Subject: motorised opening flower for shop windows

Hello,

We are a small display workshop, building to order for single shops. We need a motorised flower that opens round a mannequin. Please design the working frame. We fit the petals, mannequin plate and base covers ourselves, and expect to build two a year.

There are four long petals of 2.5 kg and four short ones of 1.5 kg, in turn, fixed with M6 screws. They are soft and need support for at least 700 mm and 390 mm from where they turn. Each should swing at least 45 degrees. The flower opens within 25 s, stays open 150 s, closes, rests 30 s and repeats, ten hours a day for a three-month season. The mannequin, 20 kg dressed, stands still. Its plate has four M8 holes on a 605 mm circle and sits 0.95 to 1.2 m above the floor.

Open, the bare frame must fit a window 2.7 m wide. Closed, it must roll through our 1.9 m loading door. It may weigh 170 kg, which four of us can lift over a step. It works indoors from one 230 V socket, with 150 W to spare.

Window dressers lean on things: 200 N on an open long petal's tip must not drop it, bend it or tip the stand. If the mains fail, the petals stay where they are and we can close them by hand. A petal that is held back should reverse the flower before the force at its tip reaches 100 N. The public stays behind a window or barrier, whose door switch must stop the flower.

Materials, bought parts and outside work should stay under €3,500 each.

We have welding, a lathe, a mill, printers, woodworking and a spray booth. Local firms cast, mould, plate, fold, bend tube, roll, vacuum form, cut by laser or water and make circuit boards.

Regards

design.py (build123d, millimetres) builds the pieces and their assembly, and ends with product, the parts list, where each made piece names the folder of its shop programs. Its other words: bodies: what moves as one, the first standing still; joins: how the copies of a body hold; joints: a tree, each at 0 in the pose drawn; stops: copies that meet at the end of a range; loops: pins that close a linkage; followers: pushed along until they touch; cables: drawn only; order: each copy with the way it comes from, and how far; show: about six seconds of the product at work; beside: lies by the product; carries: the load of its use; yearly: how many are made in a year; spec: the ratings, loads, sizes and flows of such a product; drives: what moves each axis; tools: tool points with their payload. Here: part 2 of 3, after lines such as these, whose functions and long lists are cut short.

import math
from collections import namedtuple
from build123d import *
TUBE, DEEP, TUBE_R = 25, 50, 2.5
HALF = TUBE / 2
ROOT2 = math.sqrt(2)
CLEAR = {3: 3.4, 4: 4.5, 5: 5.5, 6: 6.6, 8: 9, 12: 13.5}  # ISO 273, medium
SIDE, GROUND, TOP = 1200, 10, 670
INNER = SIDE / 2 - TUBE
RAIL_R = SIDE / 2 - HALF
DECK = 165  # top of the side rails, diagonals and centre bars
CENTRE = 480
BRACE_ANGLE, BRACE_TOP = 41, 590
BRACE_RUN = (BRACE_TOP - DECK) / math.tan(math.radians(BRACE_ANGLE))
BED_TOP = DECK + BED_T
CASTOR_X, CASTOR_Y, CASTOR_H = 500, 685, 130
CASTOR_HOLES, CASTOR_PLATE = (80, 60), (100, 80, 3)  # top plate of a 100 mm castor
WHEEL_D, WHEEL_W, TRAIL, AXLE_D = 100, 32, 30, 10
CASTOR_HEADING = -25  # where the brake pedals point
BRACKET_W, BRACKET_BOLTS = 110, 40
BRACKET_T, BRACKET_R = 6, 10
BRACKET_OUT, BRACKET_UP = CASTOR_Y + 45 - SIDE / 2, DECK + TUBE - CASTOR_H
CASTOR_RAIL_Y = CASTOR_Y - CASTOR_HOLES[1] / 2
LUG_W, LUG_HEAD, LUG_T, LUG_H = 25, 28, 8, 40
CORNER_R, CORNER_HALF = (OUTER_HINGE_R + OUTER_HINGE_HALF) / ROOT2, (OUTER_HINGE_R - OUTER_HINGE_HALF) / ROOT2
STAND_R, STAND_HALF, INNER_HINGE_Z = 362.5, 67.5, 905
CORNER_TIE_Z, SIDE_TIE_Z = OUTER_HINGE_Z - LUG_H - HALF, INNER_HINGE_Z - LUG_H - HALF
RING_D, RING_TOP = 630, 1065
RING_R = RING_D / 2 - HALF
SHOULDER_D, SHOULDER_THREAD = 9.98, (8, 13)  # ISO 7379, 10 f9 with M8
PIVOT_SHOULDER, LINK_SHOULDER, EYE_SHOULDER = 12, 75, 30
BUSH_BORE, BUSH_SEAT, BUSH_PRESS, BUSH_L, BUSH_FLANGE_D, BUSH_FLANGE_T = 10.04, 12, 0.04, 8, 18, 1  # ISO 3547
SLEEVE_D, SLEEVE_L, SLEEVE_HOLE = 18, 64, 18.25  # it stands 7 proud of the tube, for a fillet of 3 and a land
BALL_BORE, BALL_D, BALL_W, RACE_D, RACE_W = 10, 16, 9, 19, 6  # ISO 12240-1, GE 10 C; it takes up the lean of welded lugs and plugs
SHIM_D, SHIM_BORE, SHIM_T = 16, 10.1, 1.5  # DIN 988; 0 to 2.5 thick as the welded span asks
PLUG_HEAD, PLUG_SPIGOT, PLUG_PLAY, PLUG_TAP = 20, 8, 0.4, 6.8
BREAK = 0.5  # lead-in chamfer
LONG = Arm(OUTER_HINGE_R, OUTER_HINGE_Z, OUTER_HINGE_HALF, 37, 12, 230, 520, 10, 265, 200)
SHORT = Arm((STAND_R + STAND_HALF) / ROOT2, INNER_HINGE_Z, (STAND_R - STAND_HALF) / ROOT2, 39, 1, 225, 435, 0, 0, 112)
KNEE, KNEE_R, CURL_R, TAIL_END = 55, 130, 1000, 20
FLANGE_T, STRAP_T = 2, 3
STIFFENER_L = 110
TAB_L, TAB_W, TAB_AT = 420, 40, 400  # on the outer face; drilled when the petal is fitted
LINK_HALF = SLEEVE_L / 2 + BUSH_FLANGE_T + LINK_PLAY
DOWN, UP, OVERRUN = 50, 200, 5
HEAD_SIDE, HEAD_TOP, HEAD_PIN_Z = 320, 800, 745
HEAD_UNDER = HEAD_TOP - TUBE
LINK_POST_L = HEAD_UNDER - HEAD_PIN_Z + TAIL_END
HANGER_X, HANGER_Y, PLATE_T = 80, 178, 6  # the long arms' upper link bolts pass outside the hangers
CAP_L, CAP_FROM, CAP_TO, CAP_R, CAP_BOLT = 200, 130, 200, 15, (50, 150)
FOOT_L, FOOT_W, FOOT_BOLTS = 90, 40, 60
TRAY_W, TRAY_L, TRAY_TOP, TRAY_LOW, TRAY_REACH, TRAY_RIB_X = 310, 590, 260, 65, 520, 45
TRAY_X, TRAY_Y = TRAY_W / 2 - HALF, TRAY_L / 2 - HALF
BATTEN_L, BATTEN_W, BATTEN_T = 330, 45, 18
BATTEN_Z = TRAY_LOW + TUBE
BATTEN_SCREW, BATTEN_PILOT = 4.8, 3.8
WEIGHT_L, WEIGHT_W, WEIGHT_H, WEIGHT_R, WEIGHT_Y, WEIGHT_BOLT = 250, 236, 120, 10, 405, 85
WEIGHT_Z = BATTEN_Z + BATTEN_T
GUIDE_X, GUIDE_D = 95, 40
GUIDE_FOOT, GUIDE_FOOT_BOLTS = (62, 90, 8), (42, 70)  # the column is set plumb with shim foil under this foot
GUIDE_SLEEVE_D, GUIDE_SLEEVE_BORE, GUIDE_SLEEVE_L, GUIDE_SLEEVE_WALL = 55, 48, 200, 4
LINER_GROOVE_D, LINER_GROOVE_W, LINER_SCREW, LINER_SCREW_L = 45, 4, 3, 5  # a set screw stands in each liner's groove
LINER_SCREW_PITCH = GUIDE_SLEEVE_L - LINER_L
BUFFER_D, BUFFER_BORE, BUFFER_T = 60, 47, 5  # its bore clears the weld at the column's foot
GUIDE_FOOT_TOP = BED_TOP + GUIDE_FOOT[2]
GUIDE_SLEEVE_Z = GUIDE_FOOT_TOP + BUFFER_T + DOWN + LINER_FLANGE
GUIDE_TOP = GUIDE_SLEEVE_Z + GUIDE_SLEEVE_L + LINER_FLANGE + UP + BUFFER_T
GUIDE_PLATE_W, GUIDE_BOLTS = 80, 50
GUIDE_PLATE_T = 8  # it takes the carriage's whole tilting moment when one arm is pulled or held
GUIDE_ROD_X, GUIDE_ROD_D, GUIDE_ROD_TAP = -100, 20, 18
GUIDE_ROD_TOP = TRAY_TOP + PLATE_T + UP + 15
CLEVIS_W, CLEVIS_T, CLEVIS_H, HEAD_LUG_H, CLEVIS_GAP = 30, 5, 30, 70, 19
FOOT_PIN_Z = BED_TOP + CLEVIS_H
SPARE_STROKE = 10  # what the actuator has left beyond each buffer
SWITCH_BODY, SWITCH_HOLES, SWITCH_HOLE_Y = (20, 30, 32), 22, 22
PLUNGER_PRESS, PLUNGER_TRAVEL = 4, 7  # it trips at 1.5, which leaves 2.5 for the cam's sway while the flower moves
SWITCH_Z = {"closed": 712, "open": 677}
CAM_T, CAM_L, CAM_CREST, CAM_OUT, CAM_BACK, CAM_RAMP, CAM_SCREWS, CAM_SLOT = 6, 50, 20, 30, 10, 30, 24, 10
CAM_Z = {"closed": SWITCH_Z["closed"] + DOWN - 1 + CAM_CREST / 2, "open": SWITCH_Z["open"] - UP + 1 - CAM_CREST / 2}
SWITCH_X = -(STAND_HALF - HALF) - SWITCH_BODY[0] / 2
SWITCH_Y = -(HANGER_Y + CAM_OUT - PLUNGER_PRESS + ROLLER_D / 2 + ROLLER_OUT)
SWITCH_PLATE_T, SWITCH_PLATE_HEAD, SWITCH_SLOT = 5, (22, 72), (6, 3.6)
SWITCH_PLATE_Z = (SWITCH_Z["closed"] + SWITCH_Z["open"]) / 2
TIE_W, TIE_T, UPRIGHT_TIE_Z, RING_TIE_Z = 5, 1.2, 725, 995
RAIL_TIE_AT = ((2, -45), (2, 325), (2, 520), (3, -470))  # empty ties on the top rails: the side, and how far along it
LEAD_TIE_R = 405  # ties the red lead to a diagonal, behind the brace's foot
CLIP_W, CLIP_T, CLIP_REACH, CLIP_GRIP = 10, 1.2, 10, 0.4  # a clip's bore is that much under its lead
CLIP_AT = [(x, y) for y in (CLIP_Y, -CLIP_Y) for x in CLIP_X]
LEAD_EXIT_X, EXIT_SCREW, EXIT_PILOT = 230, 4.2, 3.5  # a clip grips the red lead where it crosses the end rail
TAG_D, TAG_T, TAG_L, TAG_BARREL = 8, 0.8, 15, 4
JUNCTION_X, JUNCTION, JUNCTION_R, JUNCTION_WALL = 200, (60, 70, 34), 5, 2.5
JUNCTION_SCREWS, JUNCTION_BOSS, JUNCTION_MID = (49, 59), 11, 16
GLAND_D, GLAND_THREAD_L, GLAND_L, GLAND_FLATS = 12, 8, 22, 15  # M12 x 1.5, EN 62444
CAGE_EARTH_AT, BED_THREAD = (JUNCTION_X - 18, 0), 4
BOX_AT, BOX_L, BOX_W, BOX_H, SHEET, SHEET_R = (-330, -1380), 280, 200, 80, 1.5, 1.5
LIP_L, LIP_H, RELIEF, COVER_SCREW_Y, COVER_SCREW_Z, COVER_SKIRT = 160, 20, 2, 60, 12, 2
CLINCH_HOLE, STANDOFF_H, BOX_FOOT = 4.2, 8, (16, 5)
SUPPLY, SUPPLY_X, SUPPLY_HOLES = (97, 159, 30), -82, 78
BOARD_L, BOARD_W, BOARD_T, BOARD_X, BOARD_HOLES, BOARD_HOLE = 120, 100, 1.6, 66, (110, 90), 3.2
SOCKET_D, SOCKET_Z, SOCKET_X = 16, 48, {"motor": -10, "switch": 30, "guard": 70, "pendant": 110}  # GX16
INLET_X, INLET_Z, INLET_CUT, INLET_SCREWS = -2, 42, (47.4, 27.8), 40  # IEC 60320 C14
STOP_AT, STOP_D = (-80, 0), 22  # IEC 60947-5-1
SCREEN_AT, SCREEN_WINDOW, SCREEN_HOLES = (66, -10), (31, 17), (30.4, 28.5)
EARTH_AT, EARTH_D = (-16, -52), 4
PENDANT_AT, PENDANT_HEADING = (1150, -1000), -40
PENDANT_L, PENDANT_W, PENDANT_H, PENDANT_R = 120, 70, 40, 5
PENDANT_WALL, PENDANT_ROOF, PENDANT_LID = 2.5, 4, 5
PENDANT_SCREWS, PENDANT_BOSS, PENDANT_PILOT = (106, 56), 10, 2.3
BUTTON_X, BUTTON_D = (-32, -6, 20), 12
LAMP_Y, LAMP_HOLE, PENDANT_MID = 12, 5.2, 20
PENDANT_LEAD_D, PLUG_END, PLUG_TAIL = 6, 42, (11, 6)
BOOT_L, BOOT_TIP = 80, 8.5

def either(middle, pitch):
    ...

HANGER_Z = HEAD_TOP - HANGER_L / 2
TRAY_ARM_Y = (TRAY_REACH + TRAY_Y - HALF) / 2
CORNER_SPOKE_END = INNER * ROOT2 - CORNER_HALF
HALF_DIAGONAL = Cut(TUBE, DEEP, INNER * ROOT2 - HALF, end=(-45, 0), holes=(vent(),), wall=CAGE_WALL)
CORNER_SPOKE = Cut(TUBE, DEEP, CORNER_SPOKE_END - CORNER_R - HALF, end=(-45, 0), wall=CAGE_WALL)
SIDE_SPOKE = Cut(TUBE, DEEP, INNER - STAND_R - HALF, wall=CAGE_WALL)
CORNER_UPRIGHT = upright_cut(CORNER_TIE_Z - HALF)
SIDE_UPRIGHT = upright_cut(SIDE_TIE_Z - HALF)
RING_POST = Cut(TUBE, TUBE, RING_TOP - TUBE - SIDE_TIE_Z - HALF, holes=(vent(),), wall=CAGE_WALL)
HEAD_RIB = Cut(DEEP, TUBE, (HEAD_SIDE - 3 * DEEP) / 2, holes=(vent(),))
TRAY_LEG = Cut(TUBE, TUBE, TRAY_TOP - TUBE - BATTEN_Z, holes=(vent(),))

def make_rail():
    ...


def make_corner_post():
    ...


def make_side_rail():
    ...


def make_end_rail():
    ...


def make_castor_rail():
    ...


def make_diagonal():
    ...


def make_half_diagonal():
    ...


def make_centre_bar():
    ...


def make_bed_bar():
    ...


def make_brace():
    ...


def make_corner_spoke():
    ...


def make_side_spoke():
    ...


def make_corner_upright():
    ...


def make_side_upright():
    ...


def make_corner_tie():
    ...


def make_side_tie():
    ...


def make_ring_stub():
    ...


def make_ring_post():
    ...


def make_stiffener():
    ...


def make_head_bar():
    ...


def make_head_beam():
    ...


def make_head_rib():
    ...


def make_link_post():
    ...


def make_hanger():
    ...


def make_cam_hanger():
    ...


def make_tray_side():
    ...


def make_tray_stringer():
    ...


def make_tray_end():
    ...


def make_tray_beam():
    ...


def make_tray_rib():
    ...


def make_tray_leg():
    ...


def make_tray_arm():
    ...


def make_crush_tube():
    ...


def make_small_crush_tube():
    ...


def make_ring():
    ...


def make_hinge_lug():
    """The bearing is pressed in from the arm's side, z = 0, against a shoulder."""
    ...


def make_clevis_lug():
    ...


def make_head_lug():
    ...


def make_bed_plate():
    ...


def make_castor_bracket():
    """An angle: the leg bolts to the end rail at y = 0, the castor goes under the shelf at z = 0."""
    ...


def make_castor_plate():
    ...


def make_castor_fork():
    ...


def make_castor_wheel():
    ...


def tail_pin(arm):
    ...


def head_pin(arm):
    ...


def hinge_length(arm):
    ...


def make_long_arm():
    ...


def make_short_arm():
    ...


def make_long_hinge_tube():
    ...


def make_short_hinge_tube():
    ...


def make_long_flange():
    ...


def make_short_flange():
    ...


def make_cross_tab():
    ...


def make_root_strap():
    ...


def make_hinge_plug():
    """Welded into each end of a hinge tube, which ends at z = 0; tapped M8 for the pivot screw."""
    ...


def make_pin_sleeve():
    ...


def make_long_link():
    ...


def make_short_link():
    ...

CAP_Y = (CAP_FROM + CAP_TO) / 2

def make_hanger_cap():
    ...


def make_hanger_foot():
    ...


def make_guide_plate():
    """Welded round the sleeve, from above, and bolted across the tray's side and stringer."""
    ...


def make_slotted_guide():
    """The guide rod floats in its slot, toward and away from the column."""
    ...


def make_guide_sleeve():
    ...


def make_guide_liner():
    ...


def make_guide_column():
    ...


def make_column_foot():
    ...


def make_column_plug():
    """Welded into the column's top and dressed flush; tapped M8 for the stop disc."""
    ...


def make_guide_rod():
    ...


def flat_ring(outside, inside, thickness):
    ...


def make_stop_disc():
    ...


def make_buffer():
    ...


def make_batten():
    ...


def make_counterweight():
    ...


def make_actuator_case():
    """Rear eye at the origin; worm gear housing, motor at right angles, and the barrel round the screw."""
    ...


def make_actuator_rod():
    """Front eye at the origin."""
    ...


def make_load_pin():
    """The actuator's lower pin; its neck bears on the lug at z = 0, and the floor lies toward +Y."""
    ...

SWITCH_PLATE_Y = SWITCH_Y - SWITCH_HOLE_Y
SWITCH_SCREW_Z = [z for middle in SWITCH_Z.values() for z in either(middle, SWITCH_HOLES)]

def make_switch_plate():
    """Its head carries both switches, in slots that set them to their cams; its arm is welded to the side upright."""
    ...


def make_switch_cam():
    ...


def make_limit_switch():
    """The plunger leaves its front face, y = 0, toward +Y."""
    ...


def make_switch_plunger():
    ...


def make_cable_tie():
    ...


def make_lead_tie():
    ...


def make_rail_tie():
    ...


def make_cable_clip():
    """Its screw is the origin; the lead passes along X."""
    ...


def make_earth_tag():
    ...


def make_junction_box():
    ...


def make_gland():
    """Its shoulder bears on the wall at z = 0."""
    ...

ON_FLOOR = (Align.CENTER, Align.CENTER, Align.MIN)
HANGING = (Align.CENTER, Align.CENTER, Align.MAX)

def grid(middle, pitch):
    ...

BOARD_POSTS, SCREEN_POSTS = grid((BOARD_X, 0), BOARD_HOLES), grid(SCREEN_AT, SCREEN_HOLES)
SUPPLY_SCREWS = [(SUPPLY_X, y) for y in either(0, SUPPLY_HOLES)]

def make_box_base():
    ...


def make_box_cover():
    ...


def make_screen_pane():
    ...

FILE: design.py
def make_control_board():
    with BuildPart() as board:
        with BuildSketch():
            Rectangle(BOARD_L, BOARD_W)
            with GridLocations(*BOARD_HOLES, 2, 2):
                Circle(BOARD_HOLE / 2, mode=Mode.SUBTRACT)
        extrude(amount=BOARD_T)
    return board.part


def make_power_supply():
    with BuildPart() as supply:
        Box(*SUPPLY, align=ON_FLOOR)
        with Locations((0, -SUPPLY[1] / 2, SUPPLY[2])):
            Box(SUPPLY[0] - 6, 28, 24, mode=Mode.SUBTRACT)  # step for the terminal strip
        with GridLocations(0, SUPPLY_HOLES, 1, 2):
            Hole(3 / 2, 6)
    return supply.part


def make_mains_inlet():
    """The panel's face is z = 0."""
    with BuildPart() as inlet:
        with BuildSketch():
            RectangleRounded(58, 49, 8)
            with GridLocations(0, INLET_SCREWS, 1, 2):
                Circle(CLEAR[3] / 2, mode=Mode.SUBTRACT)
        extrude(amount=2)
        Box(INLET_CUT[0] - 0.6, INLET_CUT[1] - 0.6, 26, align=HANGING)
        with Locations((-11, 0, 2)):
            Box(16.5, 24.5, 17, align=HANGING, mode=Mode.SUBTRACT)
        with Locations((16, 0, 2)):
            Box(11, 18, 4, align=ON_FLOOR)  # rocker
    return inlet.part


def make_stop_button():
    with BuildPart() as button:
        with BuildSketch(Plane.XZ):
            Polygon((0, -36), (9, -36), (9, -14), (STOP_D / 2, -14), (STOP_D / 2, 0), (14, 0), (14, 5), (9, 5), (9, 12), (16, 12), (16, 19), (11, 23), (0, 24), align=None)
        revolve(axis=Axis.Z)
    return button.part


def make_screen():
    """The face of its board, z = 0, bears on the standoffs."""
    with BuildPart() as screen:
        with BuildSketch():
            Rectangle(35.4, 33.5)
            with GridLocations(*SCREEN_HOLES, 2, 2):
                Circle(BOARD_HOLE / 2, mode=Mode.SUBTRACT)
        extrude(amount=-1.2)
        Box(34.5, 23, 3, align=ON_FLOOR)
    return screen.part


def make_socket():
    """GX16 panel socket: its flange bears inside the wall at z = 0, its thread stands outside."""
    with BuildPart() as socket:
        with BuildSketch(Plane.XZ):
            Polygon((0, -7), (6, -7), (6, -2), (9.5, -2), (9.5, 0), (SOCKET_D / 2, 0), (SOCKET_D / 2, 12), (6.2, 12), (6.2, 4), (0, 4), align=None)
        revolve(axis=Axis.Z)
    return socket.part


def make_plug():
    """GX16 cable plug, drawn where it sits on its socket."""
    with BuildPart() as plug:
        with BuildSketch(Plane.XZ):
            Polygon((0, 5), (6, 5), (6, 12), (SOCKET_D / 2, 12), (SOCKET_D / 2, 7), (9.2, 7), (9.2, 16), (7.5, 16), (7.5, 32),
                    (PLUG_TAIL[0] / 2, PLUG_END - PLUG_TAIL[1]), (PLUG_TAIL[0] / 2, PLUG_END), (0, PLUG_END), align=None)
        revolve(axis=Axis.Z)
    return plug.part


# ================================================================ pendant
def make_pendant_shell():
    with BuildPart() as shell:
        with BuildSketch(Plane.XY.offset(PENDANT_LID)):
            RectangleRounded(PENDANT_L, PENDANT_W, PENDANT_R)
        extrude(amount=PENDANT_H - PENDANT_LID)
        chamfer(shell.edges().group_by(Axis.Z)[-1], 1.5)
        with BuildSketch(Plane.XY.offset(PENDANT_LID)):
            RectangleRounded(PENDANT_L - 2 * PENDANT_WALL, PENDANT_W - 2 * PENDANT_WALL, PENDANT_R - PENDANT_WALL)
            with GridLocations(*PENDANT_SCREWS, 2, 2):
                RectangleRounded(PENDANT_BOSS + 2, PENDANT_BOSS + 2, PENDANT_WALL, mode=Mode.SUBTRACT)
        extrude(amount=PENDANT_H - PENDANT_LID - PENDANT_ROOF, mode=Mode.SUBTRACT)
        with Locations((0, 0, PENDANT_LID)), GridLocations(*PENDANT_SCREWS, 2, 2):
            Hole(PENDANT_PILOT / 2, 10)
        with Locations(*[(x, 0, PENDANT_H) for x in BUTTON_X]):
            Hole(BUTTON_D / 2 + 0.2, PENDANT_ROOF)
        with BuildSketch(Plane.YZ.offset(PENDANT_L / 2)), Locations((0, PENDANT_MID)):
            Circle(SOCKET_D / 2 + 0.2)
        extrude(amount=-PENDANT_WALL, mode=Mode.SUBTRACT)
        with BuildSketch(Plane.YZ.offset(-PENDANT_L / 2)), Locations((0, PENDANT_MID)), GridLocations(2 * LAMP_Y, 0, 2, 1):
            Circle(LAMP_HOLE / 2)
        extrude(amount=PENDANT_WALL, mode=Mode.SUBTRACT)
    return shell.part


def make_pendant_lid():
    with BuildPart() as lid:
        with BuildSketch():
            RectangleRounded(PENDANT_L, PENDANT_W, PENDANT_R)
        extrude(amount=PENDANT_LID)
        chamfer(lid.edges().group_by(Axis.Z)[0], 1)
        with Locations(Rot(180, 0, 0)), GridLocations(*PENDANT_SCREWS, 2, 2):
            CounterBoreHole(CLEAR[3] / 2, 3.2, PENDANT_LID - 2, PENDANT_LID)
    return lid.part


def make_lead_boot():
    """Pushed over the tail of the pendant's plug, which ends at z = 0."""
    tail, grip = PLUG_TAIL
    with BuildPart() as boot:
        with BuildSketch(Plane.XZ):
            Polygon((tail / 2, -grip), (tail / 2 + 1.5, -grip), (tail / 2 + 1.5, 0), (BOOT_TIP / 2, BOOT_L), (PENDANT_LEAD_D / 2, BOOT_L), (PENDANT_LEAD_D / 2, 0), (tail / 2, 0), align=None)
        revolve(axis=Axis.Z)
    return boot.part


def make_push_button():
    with BuildPart() as button:
        with BuildSketch(Plane.XZ):
            Polygon((0, -15), (5, -15), (5, -10), (BUTTON_D / 2, -10), (BUTTON_D / 2, 0), (7.5, 0), (7, 1.5), (4.5, 1.5), (4.5, 3), (0, 3), align=None)
        revolve(axis=Axis.Z)
        with Locations((0, 0, -15)), GridLocations(4, 0, 2, 1):
            Box(0.6, 2, 4, align=HANGING)
    return button.part


def make_lamp():
    with BuildPart() as lamp:
        Cylinder(2.5, 8.6, align=ON_FLOOR)
        fillet(lamp.edges().sort_by(Axis.Z)[-1], 2.4)
        Cylinder(2.9, 1, align=ON_FLOOR)
        with GridLocations(2.5, 0, 2, 1):
            Box(0.5, 0.5, 4, align=HANGING)
    return lamp.part


# ================================================================ standard parts
HEX = {3: (5.5, 2), 4: (7, 2.8), 5: (8, 3.5), 8: (13, 5.3), 12: (18, 7.5)}  # across flats, head height
LOCK_NUT = {3: (2.4, 4), 4: (3.2, 5), 5: (4.7, 6.2), 8: (6.8, 9.2), 12: (10.8, 14.4)}  # ISO 10511: hexagon, overall
WASHER = {3: (3.2, 7, 0.5), 5: (5.3, 10, 1), 8: (8.4, 16, 1.6), 12: (13, 24, 2.5)}  # ISO 7089
WIDE_WASHER = (37, 13, 3)  # ISO 7093, M12


def make_hex_bolt(d, length):
    with BuildPart() as bolt:
        with BuildSketch():
            RegularPolygon(HEX[d][0] / 2, 6, major_radius=False)
        extrude(amount=HEX[d][1])
        Cylinder(d / 2, length, align=HANGING)
    return bolt.part


def make_nut(d, flats, height, collar=0):
    with BuildPart() as nut:
        with BuildSketch():
            RegularPolygon(flats / 2, 6, major_radius=False)
        extrude(amount=height)
        if collar:
            Cylinder(0.45 * flats, collar, align=ON_FLOOR)
        Hole(d / 2)
    return nut.part


def make_lock_nut(d):
    return make_nut(d, HEX[d][0], *LOCK_NUT[d])


def make_washer(d):
    bore, outside, thickness = WASHER[d]
    return flat_ring(outside, bore, thickness)


def make_round_screw(d, length, head_d, head_h):
    with BuildPart() as screw:
        Cylinder(head_d / 2, head_h, align=ON_FLOOR)
        fillet(screw.edges().sort_by(Axis.Z)[-1], head_h / 2)
        Cylinder(d / 2, length, align=HANGING)
    return screw.part


def make_set_screw(d, length):
    with BuildPart() as screw:
        Cylinder(d / 2, length, align=HANGING)
        chamfer(screw.edges().sort_by(Axis.Z)[0], 0.12 * d)
    return screw.part


def make_shoulder_screw(shoulder):
    with BuildPart() as screw:
        Cylinder(8, 7, align=ON_FLOOR)
        chamfer(screw.edges().sort_by(Axis.Z)[-1], 0.8)
        Cylinder(SHOULDER_D / 2, shoulder, align=HANGING)
        Cylinder(SHOULDER_THREAD[0] / 2, shoulder + SHOULDER_THREAD[1], align=HANGING)
        with BuildSketch(Plane.XY.offset(7)):
            RegularPolygon(5 / 2, 6, major_radius=False)
        extrude(amount=-4, mode=Mode.SUBTRACT)
    return screw.part


def make_bush():
    """Its flange bears at z = 0."""
    with BuildPart() as bush:
        Cylinder(BUSH_FLANGE_D / 2, BUSH_FLANGE_T, align=ON_FLOOR)
        Cylinder((BUSH_SEAT + BUSH_PRESS) / 2, BUSH_L, align=HANGING)
        Hole(BUSH_BORE / 2)
        chamfer(bush.edges().group_by(Axis.Z)[0].sort_by(SortBy.RADIUS)[-1], BREAK)
    return bush.part


def make_hinge_bearing():
    with BuildPart() as race:
        Cylinder(RACE_D / 2, RACE_W)
        chamfer(race.edges().filter_by(GeomType.CIRCLE), 0.3)
        Sphere(BALL_D / 2 + 0.02, mode=Mode.SUBTRACT)
    return race.part


def make_hinge_ball():
    with BuildPart() as ball:
        Sphere(BALL_D / 2)
        Cylinder(BALL_D, BALL_W, mode=Mode.INTERSECT)
        Hole(BALL_BORE / 2)
    return ball.part


def make_clinch_nut():
    with BuildPart() as nut:
        Cylinder(3.15, 1.5, align=ON_FLOOR)
        Cylinder(CLINCH_HOLE / 2, 0.9, align=HANGING)
        Hole(3 / 2)
    return nut.part


def make_standoff():
    return flat_ring(CLINCH_HOLE, 3, STANDOFF_H)


def make_earth_stud():
    with BuildPart() as stud:
        Cylinder(EARTH_D / 2, 12, align=ON_FLOOR)
    return stud.part


def make_rubber_foot():
    with BuildPart() as foot:
        Cone(0.42 * BOX_FOOT[0], BOX_FOOT[0] / 2, BOX_FOOT[1], align=HANGING)
    return foot.part


# ================================================================ places
SIGNS = (-1, 1)
SIDES = [Rot(0, 0, 90 * k) for k in range(4)]
CORNERS = [Rot(0, 0, 45 + 90 * k) for k in range(4)]
HALVES = SIDES[::2]
FLIP = Rot(180, 0, 0)
STAND = Rot(0, -90, 0)  # stands a tube up, its vent toward +X
ACROSS = Rot(0, 0, 90)

# The eight arms, from +X round by 45 degrees: long and short in turn.
ARMS = [LONG, SHORT] * 4
HINGES = [Rot(0, 0, 45 * n) * Pos(arm.hinge_r, 0, arm.hinge_z) for n, arm in enumerate(ARMS)]
ROOTS = [hinge * Rot(0, arm.root, 0) for hinge, arm in zip(HINGES, ARMS)]
TAIL_PINS = [hinge * Pos(tail_pin(arm)) for hinge, arm in zip(HINGES, ARMS)]
HEAD_PINS = [hinge * Pos(head_pin(arm)) for hinge, arm in zip(HINGES, ARMS)]
PINS = [pin for both in zip(TAIL_PINS, HEAD_PINS) for pin in both]
EYES = [Pos(0, 0, FOOT_PIN_Z), Pos(0, 0, HEAD_UNDER - HEAD_LUG_H)]
ON_ARM = Plane.YZ.offset(HALF).location  # a strip on the arm's inner face

BRACKETS = [half * Pos(s * CASTOR_X, SIDE / 2, CASTOR_H) for half in HALVES for s in SIGNS]
CASTORS = [half * Pos(s * CASTOR_X, CASTOR_Y) for half in HALVES for s in SIGNS]
FORKS = [Pos(castor.position) * Rot(0, 0, CASTOR_HEADING + 180 * (castor.position.X < 0)) for castor in CASTORS]
WHEELS = [fork * Pos(-TRAIL, 0, WHEEL_D / 2) * Rot(90, 0, 0) for fork in FORKS]
GUIDE, GUIDE_ROD = Pos(GUIDE_X, 0), Pos(GUIDE_ROD_X, 0)
HANGERS = [half * Pos(s * HANGER_X, HANGER_Y) for half in HALVES for s in SIGNS]
WEIGHTS = [half * Pos(0, WEIGHT_Y, WEIGHT_Z) for half in HALVES]
BATTENS = [weight * half * Pos(0, WEIGHT_BOLT, -BATTEN_T / 2) for weight in WEIGHTS for half in HALVES]
SWITCHES = [Pos(SWITCH_X, SWITCH_Y, z) for z in SWITCH_Z.values()]
TO_X, FROM_X = Rot(0, 90, 0), Rot(0, -90, 0)  # Z toward +X, and toward -X
BOX = Pos(*BOX_AT, BOX_FOOT[1])
PENDANT = Pos(*PENDANT_AT) * Rot(0, 0, PENDANT_HEADING)


def sideways(sign, distance):
    """On a pin's axis, that far to one side, with Z pointing away from the middle."""
    return Pos(0, sign * distance, 0) * Rot(-90 * sign, 0, 0)


def link_place(n, sign):
    tail, head = tail_pin(ARMS[n]), head_pin(ARMS[n])
    return HINGES[n] * Plane((tail + head) / 2 + Vector(0, sign * LINK_HALF), x_dir=tail - head, z_dir=(0, sign, 0)).location


def lug_face(n, sign):
    return HINGES[n] * sideways(sign, ARMS[n].half_span - LUG_T / 2)


def plug_place(n, sign):
    return HINGES[n] * sideways(sign, hinge_length(ARMS[n]) / 2)


def far_side(screws, grip):
    """Where washers or nuts sit on screws that pass through that much."""
    return [screw * Pos(0, 0, -grip) * FLIP for screw in screws]


def on_top(places, height):
    return [place * Pos(0, 0, height) for place in places]


BEARINGS = [lug_face(n, s) * Pos(0, 0, LUG_T / 2) * FLIP for n in range(8) for s in SIGNS]
BUSHES = [pin * sideways(s, SLEEVE_L / 2) for pin in PINS for s in SIGNS]
SHIMS = [plug_place(n, s) * Pos(0, 0, PLUG_HEAD) for n in range(8) for s in SIGNS]
PIVOT_SCREWS = on_top(SHIMS, PIVOT_SHOULDER)
# The side of each arm's two bolt heads. A short arm's tail bolt turns its low head to the hanger, which it passes 8 mm clear;
# every bolt draws out past the hangers and cams.
BOLT_SIDES = [side for side in (-1, 1, 1, -1) * 2 for pin in range(2)]
LINK_BOLTS = [pin * sideways(side, LINK_SHOULDER / 2) for pin, side in zip(PINS, BOLT_SIDES)]
LOAD_PIN, EYE_BOLT = (eye * SIDES[2] * sideways(1, EYE_SHOULDER / 2) for eye in EYES)
BRACKET_SCREWS = [bracket * Pos(x, BRACKET_T, BRACKET_UP - HALF) * Rot(-90, 0, 0) for bracket in BRACKETS for x in either(0, BRACKET_BOLTS)]
INNER_CASTOR_BOLTS = [castor * Pos(x, -CASTOR_HOLES[1] / 2, CASTOR_H + BRACKET_T + TUBE) for castor in CASTORS for x in either(0, CASTOR_HOLES[0])]
OUTER_CASTOR_BOLTS = [castor * Pos(x, CASTOR_HOLES[1] / 2, CASTOR_H + BRACKET_T) for castor in CASTORS for x in either(0, CASTOR_HOLES[0])]
FOOT_SCREWS = [hanger * Pos(x, 0, TRAY_TOP - TUBE) * FLIP for hanger in HANGERS for x in either(0, FOOT_BOLTS)]
CAP_SCREWS = [half * Pos(s * CAP_BOLT[0], CAP_BOLT[1], HEAD_UNDER) * FLIP for half in HALVES for s in SIGNS]
TRAY_SCREWS = [Pos(x, y, TRAY_TOP - TUBE) * FLIP for x in (TRAY_RIB_X, TRAY_X, -TRAY_X) for y in either(0, GUIDE_BOLTS)]
GUIDE_SCREWS = [*(GUIDE * Pos(*p, GUIDE_FOOT_TOP) for p in grid((0, 0), GUIDE_FOOT_BOLTS)), GUIDE * Pos(0, 0, GUIDE_TOP + PLATE_T), GUIDE_ROD * Pos(0, 0, DECK) * FLIP]
LINER_SCREWS = [GUIDE * Pos(0, 0, z) * sideways(1, LINER_GROOVE_D / 2 + LINER_SCREW_L) for z in either(GUIDE_SLEEVE_Z + GUIDE_SLEEVE_L / 2, LINER_SCREW_PITCH)]
CASTOR_BOLTS, LONG_BOLTS = BRACKET_SCREWS + INNER_CASTOR_BOLTS, FOOT_SCREWS + CAP_SCREWS + TRAY_SCREWS
RING_SEATS = [corner * Pos(RING_R, 0, RING_TOP) for corner in CORNERS]
CRUSH_TUBES = on_top(BRACKET_SCREWS, -BRACKET_T - HALF) + on_top(INNER_CASTOR_BOLTS + LONG_BOLTS + RING_SEATS, -HALF)
M8_WASHERS = (far_side(BRACKET_SCREWS, BRACKET_T + TUBE) + far_side(INNER_CASTOR_BOLTS, TUBE + BRACKET_T + CASTOR_PLATE[2])
              + far_side(FOOT_SCREWS + CAP_SCREWS, TUBE + PLATE_T) + far_side(TRAY_SCREWS[:4], TUBE + GUIDE_PLATE_T) + far_side(TRAY_SCREWS[4:], TUBE + PLATE_T)
              + far_side(OUTER_CASTOR_BOLTS, BRACKET_T + CASTOR_PLATE[2])
              + far_side(LINK_BOLTS, LINK_SHOULDER) + far_side([LOAD_PIN, EYE_BOLT], EYE_SHOULDER))
WEIGHT_SEATS = [weight * Pos(v, v, WEIGHT_H) for weight in WEIGHTS for v in (WEIGHT_BOLT, -WEIGHT_BOLT)]
WEIGHT_UNDER = far_side(WEIGHT_SEATS, WEIGHT_H + BATTEN_T)
CAM_SCREW_PLACES = [Pos(-HANGER_X - HALF, -HANGER_Y, z) * FROM_X for middle in CAM_Z.values() for z in either(middle, CAM_SCREWS)]
CAM_WASHERS = far_side(CAM_SCREW_PLACES, TUBE + CAM_T)
SWITCH_SCREWS = [Pos(SWITCH_X - SWITCH_BODY[0] / 2, SWITCH_PLATE_Y, z) * FROM_X for z in SWITCH_SCREW_Z]
SWITCH_WASHERS = far_side(SWITCH_SCREWS, SWITCH_BODY[0] + SWITCH_PLATE_T)
TIES = [CORNERS[2] * Pos(CORNER_R, CORNER_HALF, UPRIGHT_TIE_Z) * SIDES[3], SIDES[2] * Pos(RING_R, 0, RING_TIE_Z) * SIDES[3]]
LEAD_TIE = CORNERS[3] * Pos(LEAD_TIE_R, 0, DECK - DEEP / 2) * TO_X
RAIL_TIES = [SIDES[k] * Pos(RAIL_R, y, TOP - DEEP / 2) * ACROSS * TO_X for k, y in RAIL_TIE_AT]
CLIPS = [Pos(x, y, BED_TOP) * HALVES[y < 0] for x, y in CLIP_AT]
EXIT_CLIP = Pos(LEAD_EXIT_X - CLIP_REACH, -RAIL_R, DECK + TUBE) * SIDES[3]
CAGE_TAG = Pos(*CAGE_EARTH_AT, BED_TOP)
HOOD = Pos(JUNCTION_X, 0, BED_TOP)
HOOD_SOCKETS = [HOOD * Pos(0, 0, JUNCTION_MID) * sideways(s, JUNCTION[1] / 2 - JUNCTION_WALL) for s in (1, -1)]
GLAND = HOOD * Pos(JUNCTION[0] / 2, 0, JUNCTION_MID) * TO_X

EARTH_STUDS = [BOX * Pos(EARTH_AT), BOX * Pos(*EARTH_AT, BOX_H) * FLIP]
BOX_TAGS = [EARTH_STUDS[0] * Pos(0, 0, SHEET + k * TAG_T) * SIDES[k - 1] for k in range(3)] + on_top(EARTH_STUDS[1:], SHEET)
INLET = BOX * Pos(INLET_X, -BOX_W / 2, INLET_Z) * Rot(90, 0, 0)
INLET_SCREW_PLACES = [INLET * Pos(0, y, 2) for y in either(0, INLET_SCREWS)]
COVER_SCREWS = [BOX * half * Pos(BOX_L / 2, y, COVER_SCREW_Z) * TO_X for half in HALVES for y in either(0, 2 * COVER_SCREW_Y)]
SOCKETS = [BOX * Pos(x, BOX_W / 2 - SHEET, SOCKET_Z) * Rot(-90, 0, 0) for x in SOCKET_X.values()]
PENDANT_SOCKET = PENDANT * Pos(PENDANT_L / 2 - PENDANT_WALL, 0, PENDANT_MID) * TO_X
STOP = BOX * Pos(*STOP_AT, BOX_H)
BUTTONS = [PENDANT * Pos(x, 0, PENDANT_H) for x in BUTTON_X]
LAMPS = [PENDANT * Pos(PENDANT_WALL + 1 - PENDANT_L / 2, s * LAMP_Y, PENDANT_MID) * FROM_X for s in SIGNS]
BOX_SCREWS = (COVER_SCREWS + INLET_SCREW_PLACES + [BOX * Pos(*p) * FLIP for p in SUPPLY_SCREWS]
              + [BOX * Pos(*p, STANDOFF_H + BOARD_T) for p in BOARD_POSTS] + [BOX * Pos(*p, BOX_H - STANDOFF_H - 1.2) * FLIP for p in SCREEN_POSTS])


def copies(piece, places):
    return [place * piece for place in places]


if __name__ == "__main__":
    rail, socket, plug, button, lamp = make_rail(), make_socket(), make_plug(), make_push_button(), make_lamp()
    assembly = Compound(children=[
        *copies(rail, [side * Pos(RAIL_R, 0, z) * ACROSS for z in (GROUND + DEEP / 2, TOP - DEEP / 2) for side in SIDES]),  # Rail
        *copies(make_corner_post(), [side * Pos(RAIL_R, RAIL_R, (TOP + GROUND) / 2) * SIDES[2] * STAND for side in SIDES]),  # Corner post
        *copies(make_side_rail(), [half * Pos(RAIL_R, 0, DECK - DEEP / 2) * ACROSS for half in HALVES]),  # Side rail
        *copies(make_end_rail(), [half * Pos(0, RAIL_R, DECK + HALF) * FLIP for half in HALVES]),  # End rail
        CORNERS[0] * Pos(0, 0, DECK - DEEP / 2) * make_diagonal(),  # Diagonal-1
        *copies(make_half_diagonal(), [corner * Pos(HALF + HALF_DIAGONAL.length / 2, 0, DECK - DEEP / 2) for corner in CORNERS[1::2]]),  # Half diagonal
        *copies(make_centre_bar(), [side * Pos(CENTRE / 2 - HALF, 0, DECK - DEEP / 2) * ACROSS for side in SIDES]),  # Centre bar
        *copies(make_brace(), [corner * Pos(INNER * ROOT2 - BRACE_RUN / 2, 0, (DECK + BRACE_TOP) / 2) * Rot(0, -BRACE_ANGLE, 0) for corner in CORNERS]),  # Brace
        GUIDE * Pos(0, 0, DECK - DEEP / 2) * ACROSS * make_bed_bar(),  # Bed bar-1
        Pos(0, 0, DECK) * make_bed_plate(),  # Bed plate-1
        *copies(make_clevis_lug(), [EYES[0] * half * Plane.XZ.offset(CLEVIS_GAP / 2).location for half in HALVES]),  # Clevis lug
        *copies(make_corner_spoke(), [corner * Pos(CORNER_SPOKE_END - CORNER_SPOKE.length / 2, s * CORNER_HALF, TOP - DEEP / 2) * Rot(90 - 90 * s, 0, 0) for corner in CORNERS for s in SIGNS]),  # Corner spoke
        *copies(make_side_spoke(), [side * Pos(INNER - SIDE_SPOKE.length / 2, s * STAND_HALF, TOP - DEEP / 2) for side in SIDES for s in SIGNS]),  # Side spoke
        *copies(make_corner_upright(), [corner * Pos(CORNER_R, s * CORNER_HALF, TOP - DEEP + CORNER_UPRIGHT.length / 2) * STAND for corner in CORNERS for s in SIGNS]),  # Corner upright
        *copies(make_side_upright(), [side * Pos(STAND_R, s * STAND_HALF, TOP - DEEP + SIDE_UPRIGHT.length / 2) * STAND for side in SIDES for s in SIGNS]),  # Side upright
        *copies(make_corner_tie(), [corner * Pos(CORNER_R, 0, CORNER_TIE_Z) * ACROSS for corner in CORNERS]),  # Corner tie
        *copies(make_side_tie(), [side * Pos(STAND_R, 0, SIDE_TIE_Z) * ACROSS for side in SIDES]),  # Side tie
        *copies(make_hinge_lug(), [lug_face(n, s) * Rot(0, 0, 90 + 90 * s) for n in range(8) for s in SIGNS]),  # Hinge lug
        *copies(make_ring_stub(), [side * Pos((STAND_R + RING_R - TUBE) / 2, 0, SIDE_TIE_Z) for side in SIDES]),  # Ring stub
        *copies(make_ring_post(), [side * Pos(RING_R, 0, RING_TOP - TUBE - RING_POST.length / 2) * SIDES[2] * STAND for side in SIDES]),  # Ring post
        Pos(0, 0, RING_TOP - HALF) * make_ring(),  # Ring-1
        Plane.YZ.offset(HALF - STAND_HALF).location * Pos(SWITCH_PLATE_Y, SWITCH_PLATE_Z) * make_switch_plate(),  # Switch plate-1
        *copies(make_castor_bracket(), BRACKETS),  # Castor bracket
        *copies(make_castor_rail(), [half * Pos(0, CASTOR_RAIL_Y, CASTOR_H + BRACKET_T + HALF) for half in HALVES]),  # Castor rail
        *copies(make_castor_plate(), CASTORS),  # Castor plate
        *copies(make_castor_fork(), FORKS),  # Castor fork
        *copies(make_castor_wheel(), WHEELS),  # Castor wheel

        *copies(make_long_arm(), HINGES[::2]),  # Long arm
        *copies(make_short_arm(), HINGES[1::2]),  # Short arm
        *copies(make_long_hinge_tube(), [hinge * sideways(1, 0) for hinge in HINGES[::2]]),  # Long hinge tube
        *copies(make_short_hinge_tube(), [hinge * sideways(1, 0) for hinge in HINGES[1::2]]),  # Short hinge tube
        *copies(make_long_flange(), [root * ON_ARM for root in ROOTS[::2]]),  # Long flange
        *copies(make_short_flange(), [root * ON_ARM for root in ROOTS[1::2]]),  # Short flange
        *copies(make_cross_tab(), [root * ON_ARM * Pos(0, TAB_AT, FLANGE_T + TUBE) for root in ROOTS[::2]]),  # Cross tab

        *copies(make_stiffener(), [root * Pos(FLANGE_T, 0, HALF + STIFFENER_L / 2) * STAND for root in ROOTS[::2]]),  # Stiffener
        *copies(make_root_strap(), HINGES[1::2]),  # Root strap
        *copies(make_hinge_plug(), [plug_place(n, s) for n in range(8) for s in SIGNS]),  # Hinge plug
        *copies(make_pin_sleeve(), [pin * sideways(1, 0) for pin in PINS]),  # Pin sleeve
        *copies(make_hinge_bearing(), BEARINGS),  # Hinge bearing
        *copies(make_hinge_ball(), BEARINGS),  # Hinge ball
        *copies(make_bush(), BUSHES),  # Bush
        *copies(make_long_link(), [link_place(n, s) for n in range(0, 8, 2) for s in SIGNS]),  # Long link
        *copies(make_short_link(), [link_place(n, s) for n in range(1, 8, 2) for s in SIGNS]),  # Short link
        *copies(flat_ring(SHIM_D, SHIM_BORE, SHIM_T), SHIMS),  # Shim
        *copies(make_shoulder_screw(PIVOT_SHOULDER), PIVOT_SCREWS),  # Pivot screw with thread lock
        *copies(make_shoulder_screw(LINK_SHOULDER), LINK_BOLTS),  # Link bolt

        *copies(make_head_bar(), [corner * Pos((HEAD_SIDE - DEEP) / 2, 0, HEAD_TOP - HALF) * Rot(180 * (k % 2), 0, 0) * ACROSS for k, corner in enumerate(CORNERS)]),  # Head bar
        CORNERS[1] * Pos(0, 0, HEAD_TOP - HALF) * make_head_beam(),  # Head beam-1
        *copies(make_head_rib(), [corner * Pos((DEEP + HEAD_RIB.length) / 2, 0, HEAD_TOP - HALF) for corner in CORNERS[::2]]),  # Head rib
        *copies(make_head_lug(), [EYES[1] * FLIP * half * Plane.XZ.offset(CLEVIS_GAP / 2).location for half in HALVES]),  # Head lug
        *copies(make_link_post(), [pin * Pos(0, 0, LINK_POST_L / 2 - TAIL_END) * STAND for pin in HEAD_PINS]),  # Link post
        *copies(make_hanger(), [hanger * Pos(0, 0, HANGER_Z) * ACROSS * STAND for hanger in HANGERS[:3]]),  # Hanger
        HANGERS[3] * Pos(0, 0, HANGER_Z) * STAND * make_cam_hanger(),  # Cam hanger-1
        *copies(make_hanger_cap(), [half * Pos(0, CAP_Y, HEAD_TOP) for half in HALVES]),  # Hanger cap
        *copies(make_hanger_foot(), on_top(HANGERS, TRAY_TOP)),  # Hanger foot
        *copies(make_tray_side(), [half * Pos(TRAY_X, 0, TRAY_TOP - HALF) * ACROSS for half in HALVES]),  # Tray side
        *copies(make_tray_end(), [half * Pos(0, TRAY_Y, TRAY_TOP - HALF) * SIDES[2] for half in HALVES]),  # Tray end
        *copies(make_tray_beam(), [half * Pos(0, HANGER_Y, TRAY_TOP - HALF) for half in HALVES]),  # Tray beam
        Pos(TRAY_RIB_X, 0, TRAY_TOP - HALF) * ACROSS * make_tray_stringer(),  # Tray stringer-1
        *copies(make_tray_rib(), [half * Pos(s * TRAY_RIB_X, (HANGER_Y + TRAY_Y) / 2, TRAY_TOP - HALF) * ACROSS for half in HALVES for s in SIGNS]),  # Tray rib
        *copies(make_tray_leg(), [half * Pos(s * TRAY_X, TRAY_Y, BATTEN_Z + TRAY_LEG.length / 2) * SIDES[3] * STAND for half in HALVES for s in SIGNS]),  # Tray leg
        *copies(make_tray_arm(), [half * Pos(s * TRAY_X, TRAY_ARM_Y, TRAY_LOW + HALF) * ACROSS * FLIP for half in HALVES for s in SIGNS]),  # Tray arm
        *copies(make_batten(), BATTENS),  # Batten
        *copies(make_round_screw(BATTEN_SCREW, 25, 9.1, 4), [batten * Pos(s * TRAY_X, 0, BATTEN_T / 2) for batten in BATTENS for s in SIGNS]),  # Batten screw
        *copies(make_counterweight(), WEIGHTS),  # Counterweight
        *copies(make_hex_bolt(12, 160), on_top(WEIGHT_SEATS, WASHER[12][2])),  # Bolt M12
        *copies(make_washer(12), WEIGHT_SEATS),  # Washer M12
        *copies(flat_ring(*WIDE_WASHER), WEIGHT_UNDER),  # Wide washer M12
        *copies(make_lock_nut(12), on_top(WEIGHT_UNDER, WIDE_WASHER[2])),  # Lock nut M12
        Pos(0, 0, TRAY_TOP) * make_guide_plate(),  # Guide plate-1
        GUIDE * Pos(0, 0, GUIDE_SLEEVE_Z + GUIDE_SLEEVE_L / 2) * make_guide_sleeve(),  # Guide sleeve-1
        *copies(make_guide_liner(), [GUIDE * Pos(0, 0, GUIDE_SLEEVE_Z) * FLIP, GUIDE * Pos(0, 0, GUIDE_SLEEVE_Z + GUIDE_SLEEVE_L)]),  # Guide liner
        *copies(make_set_screw(LINER_SCREW, LINER_SCREW_L), LINER_SCREWS),  # Liner screw with thread lock
        GUIDE * Pos(0, 0, BED_TOP) * make_column_foot(),  # Column foot-1
        GUIDE * Pos(0, 0, (BED_TOP + GUIDE_TOP) / 2) * make_guide_column(),  # Guide column-1
        GUIDE * Pos(0, 0, GUIDE_TOP) * make_column_plug(),  # Column plug-1
        *copies(make_buffer(), [GUIDE * Pos(0, 0, z) for z in (GUIDE_FOOT_TOP, GUIDE_TOP - BUFFER_T)]),  # Buffer
        GUIDE * Pos(0, 0, GUIDE_TOP) * make_stop_disc(),  # Stop disc-1
        GUIDE_ROD * Pos(0, 0, (BED_TOP + GUIDE_ROD_TOP) / 2) * make_guide_rod(),  # Guide rod-1
        Pos(0, 0, TRAY_TOP) * make_slotted_guide(),  # Slotted guide-1
        EYES[0] * make_actuator_case(),  # Actuator case-1
        EYES[1] * make_actuator_rod(),  # Actuator rod-1
        LOAD_PIN * make_load_pin(),  # Load pin-1
        EYE_BOLT * make_shoulder_screw(EYE_SHOULDER),  # Eye bolt-1
        *copies(make_crush_tube(), CRUSH_TUBES),  # Crush tube
        *copies(make_hex_bolt(8, 45), LONG_BOLTS),  # Long bolt M8
        *copies(make_hex_bolt(8, 50), CASTOR_BOLTS),  # Castor bolt M8
        *copies(make_hex_bolt(8, 25), OUTER_CASTOR_BOLTS),  # Short bolt M8
        *copies(make_hex_bolt(8, 20), GUIDE_SCREWS),  # Column screw with thread lock
        *copies(make_washer(8), M8_WASHERS),  # Washer M8
        *copies(make_lock_nut(8), on_top(M8_WASHERS, WASHER[8][2])),  # Lock nut M8

        *copies(make_limit_switch(), SWITCHES),  # Limit switch
        *copies(make_switch_plunger(), SWITCHES),  # Switch plunger
        *copies(make_round_screw(3, 30, 5.5, 3), SWITCH_SCREWS),  # Switch screw
        *copies(make_washer(3), SWITCH_WASHERS),  # Washer M3
        *copies(make_lock_nut(3), on_top(SWITCH_WASHERS, WASHER[3][2])),  # Lock nut M3
        *copies(make_switch_cam(), [Plane.YZ.offset(HALF - HANGER_X).location * Pos(-HANGER_Y, z) * SIDES[2] for z in CAM_Z.values()]),  # Switch cam
        *copies(make_small_crush_tube(), on_top(CAM_SCREW_PLACES, -HALF)),  # Small crush tube
        *copies(make_round_screw(5, 40, 9.5, 2.75), CAM_SCREW_PLACES),  # Cam screw
        *copies(make_washer(5), CAM_WASHERS),  # Washer M5
        *copies(make_lock_nut(5), on_top(CAM_WASHERS, WASHER[5][2])),  # Lock nut M5
        *copies(make_cable_tie(), TIES),  # Cable tie
        LEAD_TIE * make_lead_tie(),  # Lead tie-1
        *copies(make_rail_tie(), RAIL_TIES),  # Rail tie
        *copies(make_cable_clip(), CLIPS + [EXIT_CLIP]),  # Cable clip
        EXIT_CLIP * Pos(0, 0, 2 * CLIP_T) * make_round_screw(EXIT_SCREW, 13, 8, 3.5),  # Clip screw-1
        *copies(make_earth_tag(), BOX_TAGS + [CAGE_TAG]),  # Earth tag
        *copies(make_round_screw(BED_THREAD, 8, 8, 3.1), on_top(CLIPS, 2 * CLIP_T) + on_top([CAGE_TAG], TAG_T)),  # Bed screw with thread lock
        HOOD * make_junction_box(),  # Junction box-1
        *copies(make_round_screw(BED_THREAD, 40, 8, 3.1), [HOOD * Pos(*p, JUNCTION[2]) for p in grid((0, 0), JUNCTION_SCREWS)]),  # Junction screw
        GLAND * make_gland(),  # Gland-1
        GLAND * Pos(0, 0, -JUNCTION_WALL) * FLIP * make_nut(GLAND_D, GLAND_FLATS, 3),  # Gland nut-1
        HOOD_SOCKETS[0] * socket,  # Actuator socket-1
        HOOD_SOCKETS[1] * socket,  # Load socket-1
        HOOD_SOCKETS[0] * plug,  # Actuator plug-1
        HOOD_SOCKETS[1] * plug,  # Load plug-1

        BOX * make_box_base(),  # Box base-1
        BOX * make_box_cover(),  # Box cover-1
        *copies(make_rubber_foot(), [BOX * Pos(p) for p in grid((0, 0), (BOX_L - 80, BOX_W - 40))]),  # Rubber foot
        *copies(make_clinch_nut(), far_side(COVER_SCREWS, 2 * SHEET) + far_side(INLET_SCREW_PLACES, 2 + SHEET)),  # Clinch nut
        *copies(make_standoff(), [BOX * Pos(p) for p in BOARD_POSTS] + [BOX * Pos(*p, BOX_H) * FLIP for p in SCREEN_POSTS]),  # Standoff
        *copies(make_round_screw(3, 6, 5.6, 2.4), BOX_SCREWS),  # Box screw
        *copies(make_earth_stud(), EARTH_STUDS),  # Earth stud
        *copies(make_lock_nut(EARTH_D), on_top(BOX_TAGS[2:], TAG_T)),  # Earth nut
        BOX * Pos(SUPPLY_X, 0, SHEET) * make_power_supply(),  # Power supply-1
        BOX * Pos(BOARD_X, 0, STANDOFF_H) * make_control_board(),  # Control board-1
        INLET * make_mains_inlet(),  # Mains inlet-1
        STOP * make_stop_button(),  # Stop button-1
        STOP * Pos(0, 0, -SHEET) * FLIP * make_nut(STOP_D, 25, 3),  # Stop button nut-1
        BOX * Pos(*SCREEN_AT, BOX_H - STANDOFF_H) * make_screen(),  # Screen-1
        BOX * Pos(*SCREEN_AT, BOX_H) * make_screen_pane(),  # Screen pane-1
        SOCKETS[0] * socket,  # Motor socket-1
        SOCKETS[1] * socket,  # Switch socket-1
        SOCKETS[2] * socket,  # Guard socket-1
        *copies(socket, [SOCKETS[3], PENDANT_SOCKET]),  # Pendant socket
        *copies(make_nut(SOCKET_D, 19, 3), on_top(SOCKETS, SHEET) + on_top([PENDANT_SOCKET], PENDANT_WALL) + on_top(HOOD_SOCKETS, JUNCTION_WALL)),  # Socket nut
        SOCKETS[0] * plug,  # Motor plug-1
        SOCKETS[1] * plug,  # Switch plug-1
        SOCKETS[2] * plug,  # Guard plug-1
        *copies(plug, [SOCKETS[3], PENDANT_SOCKET]),  # Pendant plug

        PENDANT * make_pendant_shell(),  # Pendant shell-1
        PENDANT * make_pendant_lid(),  # Pendant lid-1
        *copies(make_round_screw(2.9, 9.5, 5.5, 2.4), [PENDANT * Pos(*p, PENDANT_LID - 2) * FLIP for p in grid((0, 0), PENDANT_SCREWS)]),  # Pendant screw
        PENDANT_SOCKET * Pos(0, 0, PLUG_END) * make_lead_boot(),  # Lead boot-1
        BUTTONS[0] * button,  # Pendant stop button-1
        *copies(button, BUTTONS[1:]),  # Push button
        *copies(make_nut(BUTTON_D, 14, 2), far_side(BUTTONS, PENDANT_ROOF)),  # Button nut
        LAMPS[0] * lamp,  # Green lamp-1
        LAMPS[1] * lamp,  # Red lamp-1
    ])


# ================================================================ product
PALE, DARK = "#c6c6c2 paint", "#33302d paint"
BARE = "#6b635b paint"
STEEL, BOX_METAL = "mild steel S235", "aluminium 5052-H32"
CASTOR = "swivel castor 100 mm, total-lock brake, 100 kg, plate holes 80 x 60"
ACTUATOR = (f"medical linear actuator 24 V 60 W, 1200 N push and pull, stroke {DOWN + UP + 2 * SPARE_STROKE} mm, 12 mm/s, 25% duty, worm gear and self-locking screw, "
            "rod fixed to its nut, hand-wind socket, potentiometer 5 V for absolute position, suppressed motor with thermal switch, with lead")
LIMIT = f"roller plunger limit switch, normally closed, 5 A, trips at 1.5 of {PLUNGER_TRAVEL} mm, with lead"
SPHERICAL = "spherical plain bearing GE 10 C, 10 x 19 x 9, PTFE lined, ISO 12240-1"


def made(names, material=STEEL, finish=PALE, **more):
    return {name: {"folder": name.lower().replace(" ", "_"), "material": material, "finish": finish, **more} for name in names}


def thread(male, d, pitch, start, end, x=0, y=0):
    return {"male": male, "d": d, "pitch": pitch, "from": [x, y, start], "to": [x, y, end]}


def unit(name, material, finish, grams, *threads):
    return {"bought": name, "material": material, "finish": finish, "grams": grams, **({"threads": list(threads)} if threads else {})}


def shoulder_screw(length):
    return {"bought": f"ISO 7379 shoulder screw 10 x {length}, M8, class 12.9", "material": "alloy steel 42CrMo4", "finish": "zinc steel",
            "threads": [thread(True, 8, 1.25, -length, -length - SHOULDER_THREAD[1])]}


def connector(use, pins):
    return {f"{use} socket": unit(f"GX16 aviation panel socket, {pins} pins, 5 A", "zinc", "chrome", 8, thread(True, SOCKET_D, 1, 0, 12)),
            f"{use} plug": unit(f"GX16 aviation cable plug, {pins} pins, 5 A", "zinc", "#3a3a3a paint", 14, thread(False, SOCKET_D, 1, 7, 12))}


PIECES = {
    **made(["Rail", "Corner post", "Side rail", "End rail", "Diagonal", "Half diagonal", "Centre bar", "Bed bar", "Brace", "Bed plate", "Clevis lug",
            "Corner spoke", "Side spoke", "Corner upright", "Side upright", "Corner tie", "Side tie", "Hinge lug", "Ring stub", "Ring",
            "Switch plate", "Castor bracket", "Castor rail", "Long arm", "Short arm", "Long hinge tube", "Short hinge tube", "Long flange",
            "Short flange", "Cross tab", "Pin sleeve", "Long link", "Short link", "Head bar", "Head beam", "Head rib", "Link post",
            "Tray side", "Tray end", "Tray beam", "Tray stringer", "Tray rib", "Tray leg", "Tray arm", "Guide plate", "Guide sleeve", "Head lug", "Crush tube"]),
    **made(["Hinge plug"], threads=[thread(False, 8, 1.25, PLUG_HEAD, PLUG_HEAD - SHOULDER_THREAD[1] - 3)]),
    **made(["Ring post", "Hanger", "Cam hanger", "Hanger cap", "Hanger foot", "Small crush tube"], finish=DARK),
    **made(["Stiffener", "Root strap"], finish=BARE),
    **made(["Guide column", "Column foot", "Column plug", "Guide rod", "Stop disc", "Switch cam"], finish="zinc steel"),
    **made(["Guide liner", "Slotted guide"], "acetal (POM)", "black plastic"),
    **made(["Buffer"], "rubber NBR", "black rubber"),
    **made(["Batten"], "beech", "beech"),
    **made(["Box base", "Box cover"], BOX_METAL, "light grey paint"),
    **made(["Screen pane"], "PC", "clear"),
    **made(["Control board"], "FR4", "green plastic"),
    **made(["Pendant shell", "Pendant lid"], "PETG", "#e4dfcc plastic"),
    **made(["Junction box"], "PETG", "light grey plastic"),
    "Counterweight": unit("ballast block 20 kg, solid iron-ore concrete, with a sunk steel handle and two bolt holes", "concrete", "#2c2b2a paint", 20000),
    "Castor plate": unit(CASTOR, STEEL, "zinc steel", 220),
    "Castor fork": unit(CASTOR, STEEL, "zinc steel", 300),
    "Castor wheel": unit(CASTOR, "PA6", "#c4c2b8 plastic", 180),
    "Actuator case": unit(ACTUATOR, "PA6-GF30", "black plastic", 2000),
    "Actuator rod": unit(ACTUATOR, "aluminium 6063-T6", "aluminium", 350),
    "Load pin": unit("strain gauge load pin 10 x 30, M8, 2 kN both ways, with amplifier 5 V, 0.5 to 4.5 V for 500 N pull to 1500 N thrust, and lead", "stainless steel 420", "steel", 110,
                     thread(True, 8, 1.25, -EYE_SHOULDER, -EYE_SHOULDER - SHOULDER_THREAD[1])),
    "Hinge bearing": unit(SPHERICAL, "bearing steel 100Cr6", "steel", 6),
    "Hinge ball": unit(SPHERICAL, "bearing steel 100Cr6", "steel", 6),
    "Limit switch": unit(LIMIT, "PBT-GF30", "black plastic", 35),
    "Switch plunger": unit(LIMIT, "stainless steel 304", "steel", 6),
    "Bush": {"bought": "flanged bronze plain bush 10 x 12 x 9, ISO 3547", "material": "phosphor bronze", "finish": "bronze"},
    "Pivot screw with thread lock": shoulder_screw(PIVOT_SHOULDER),
    "Link bolt": shoulder_screw(LINK_SHOULDER),
    "Eye bolt": shoulder_screw(EYE_SHOULDER),
    "Long bolt M8": {"bought": "ISO4017 M8x45"},
    "Castor bolt M8": {"bought": "ISO4017 M8x50"},
    "Short bolt M8": {"bought": "ISO4017 M8x25"},
    "Column screw with thread lock": {"bought": "ISO4017 M8x20"},
    "Liner screw with thread lock": {"bought": "ISO4026 M3x5"},
    "Bed screw with thread lock": {"bought": "ISO7045 M4x8"},
    "Junction screw": {"bought": "ISO7045 M4x40"},
    "Clip screw": {"bought": "TAPPING 4.2x13"},
    "Gland": {"bought": "GLAND M12", "finish": "light grey plastic"},
    "Gland nut": unit("gland lock nut M12 x 1.5", "brass C360", "chrome", 2, thread(False, GLAND_D, 1.5, 0, 3)),
    "Shim": {"bought": "shim ring 10 x 16 x 1.5, DIN 988", "material": "steel DC01", "finish": "steel"},
    "Wide washer M12": {"bought": "large washer 13 x 37 x 3, ISO 7093", "material": STEEL, "finish": "zinc steel"},
    "Cable clip": unit("P-clip 4.6 mm, grips a 5 mm cable, M4", "PA6", "white plastic", 1),
    "Earth tag": unit("crimp ring terminal M4, 1.5 mm2", "copper", "steel", 1),
    "Bolt M12": {"bought": "ISO4017 M12x160", "finish": "blackened steel"},
    **{f"Washer M{d}": {"bought": f"ISO7089 M{d}"} for d in (3, 5, 8, 12)},
    **{f"Lock nut M{d}": {"bought": f"ISO10511 M{d}"} for d in (3, 5, 8, 12)},
    "Batten screw": {"bought": "TAPPING 4.8x25"},
    "Switch screw": {"bought": "ISO4762 M3x30"},
    "Cam screw": {"bought": "ISO7380 M5x40"},
    **{name: {**unit("cable tie 4.8 x 200", "PA6", "white plastic", 1), "flexible": True} for name in ("Cable tie", "Lead tie", "Rail tie")},
    "Rubber foot": {"bought": "FOOT 16x5"},
    "Clinch nut": {"bought": "CLINCH M3"},
    "Standoff": {"bought": "STANDOFF M3x8"},
    "Box screw": {"bought": "ISO7045 M3x6"},
    "Earth stud": {"bought": "STUD M4x12"},
    "Earth nut": {"bought": "ISO10511 M4"},
    "Power supply": unit("enclosed power supply 230 V to 24 V 6.5 A, 150 W", "aluminium 5052-H32", "aluminium", 480,
                         *(thread(False, 3, 0.5, 0, 6, y=y) for y in either(0, SUPPLY_HOLES))),
    "Mains inlet": unit("IEC C14 mains inlet with two-pole switch and fuse T 2 A, 250 V", "PA6-GF30 V0", "black plastic", 30),
    "Stop button": unit("latching emergency stop button 22 mm, normally closed, 10 A, with panel seal", "PC V0", "#c0281e plastic", 35, thread(True, STOP_D, 1, 0, -14)),
    "Stop button nut": unit("panel nut M22 x 1", "brass C360", "chrome", 4, thread(False, STOP_D, 1, 0, 3)),
    "Screen": unit("OLED display module 1.3 inch, I2C, 5 V", "FR4", "black plastic", 6),
    # No two have the same number of pins, so no plug fits a wrong socket
    **connector("Motor", 7), **connector("Switch", 4), **connector("Guard", 2), **connector("Pendant", 8), **connector("Actuator", 5), **connector("Load", 3),
    "Lead boot": unit("bend relief for GX16 plug and 6 mm cable", "rubber EPDM", "black rubber", 5),
    "Socket nut": unit("panel nut M16 x 1", "brass C360", "chrome", 3, thread(False, SOCKET_D, 1, 0, 3)),
    "Pendant screw": {"bought": "TAPPING 2.9x9.5"},
    "Pendant stop button": unit("momentary push button 12 mm, normally closed, 1 A", "PC", "#c8544e plastic", 4, thread(True, BUTTON_D, 0.75, 0, -10)),
    "Push button": unit("momentary push button 12 mm, normally open, 1 A", "brass C360", "chrome", 6, thread(True, BUTTON_D, 0.75, 0, -10)),
    "Button nut": unit("panel nut M12 x 0.75", "brass C360", "chrome", 1, thread(False, BUTTON_D, 0.75, 0, 2)),
    "Green lamp": {"bought": "LED 5", "finish": "green plastic"},
    "Red lamp": {"bought": "LED 5", "finish": "red plastic"},
}


def one(name, k=0):
    return f"{name}-{k + 1}"


def some(name, k, count=2):
    """The k-th set of so many copies."""
    return [one(name, count * k + i) for i in range(count)]


def first(count, *names):
    return [one(name, k) for name in names for k in range(count)]


def kind(n):
    return "Long" if ARMS[n] is LONG else "Short"


def of_arm(n, part):
    return one(f"{kind(n)} {part}", n // 2)


def way(n, out=0, side=0, up=0):
    """A vector in the frame of the n-th arm."""
    return list((Rot(0, 0, 45 * n) * Pos(out, side, up)).position)


def at(place, *point):
    return list((place * Pos(*point)).position) if point else list(place.position)


def axis_of(place, *direction):
    return list((place * Pos(*(direction or (0, 0, 1)))).position - place.position)


# Where each set of M8 washers and nuts begins; the crush tubes follow the first five sets, then the ring.
BRACKET_NUTS, INNER_NUTS, FOOT_NUTS, CAP_NUTS, TRAY_NUTS, OUTER_NUTS, LINK_NUTS, EYE_NUTS = 0, 8, 16, 24, 28, 34, 42, 58
RING_TUBES = OUTER_NUTS


def m8(start, count):
    return [one(name, start + k) for name in ("Washer M8", "Lock nut M8") for k in range(count)]


def arm_parts(n):
    extras = [one("Cross tab", n // 2), one("Stiffener", n // 2)] if ARMS[n] is LONG else [one("Root strap", n // 2)]
    return [of_arm(n, "arm"), of_arm(n, "flange"), of_arm(n, "hinge tube"), *extras, *some("Hinge plug", n), one("Pin sleeve", 2 * n)]


HANGER_NAMES = first(3, "Hanger") + ["Cam hanger-1"]
DIAGONALS = ["Diagonal-1", "Half diagonal-1", "Diagonal-1", "Half diagonal-2"]
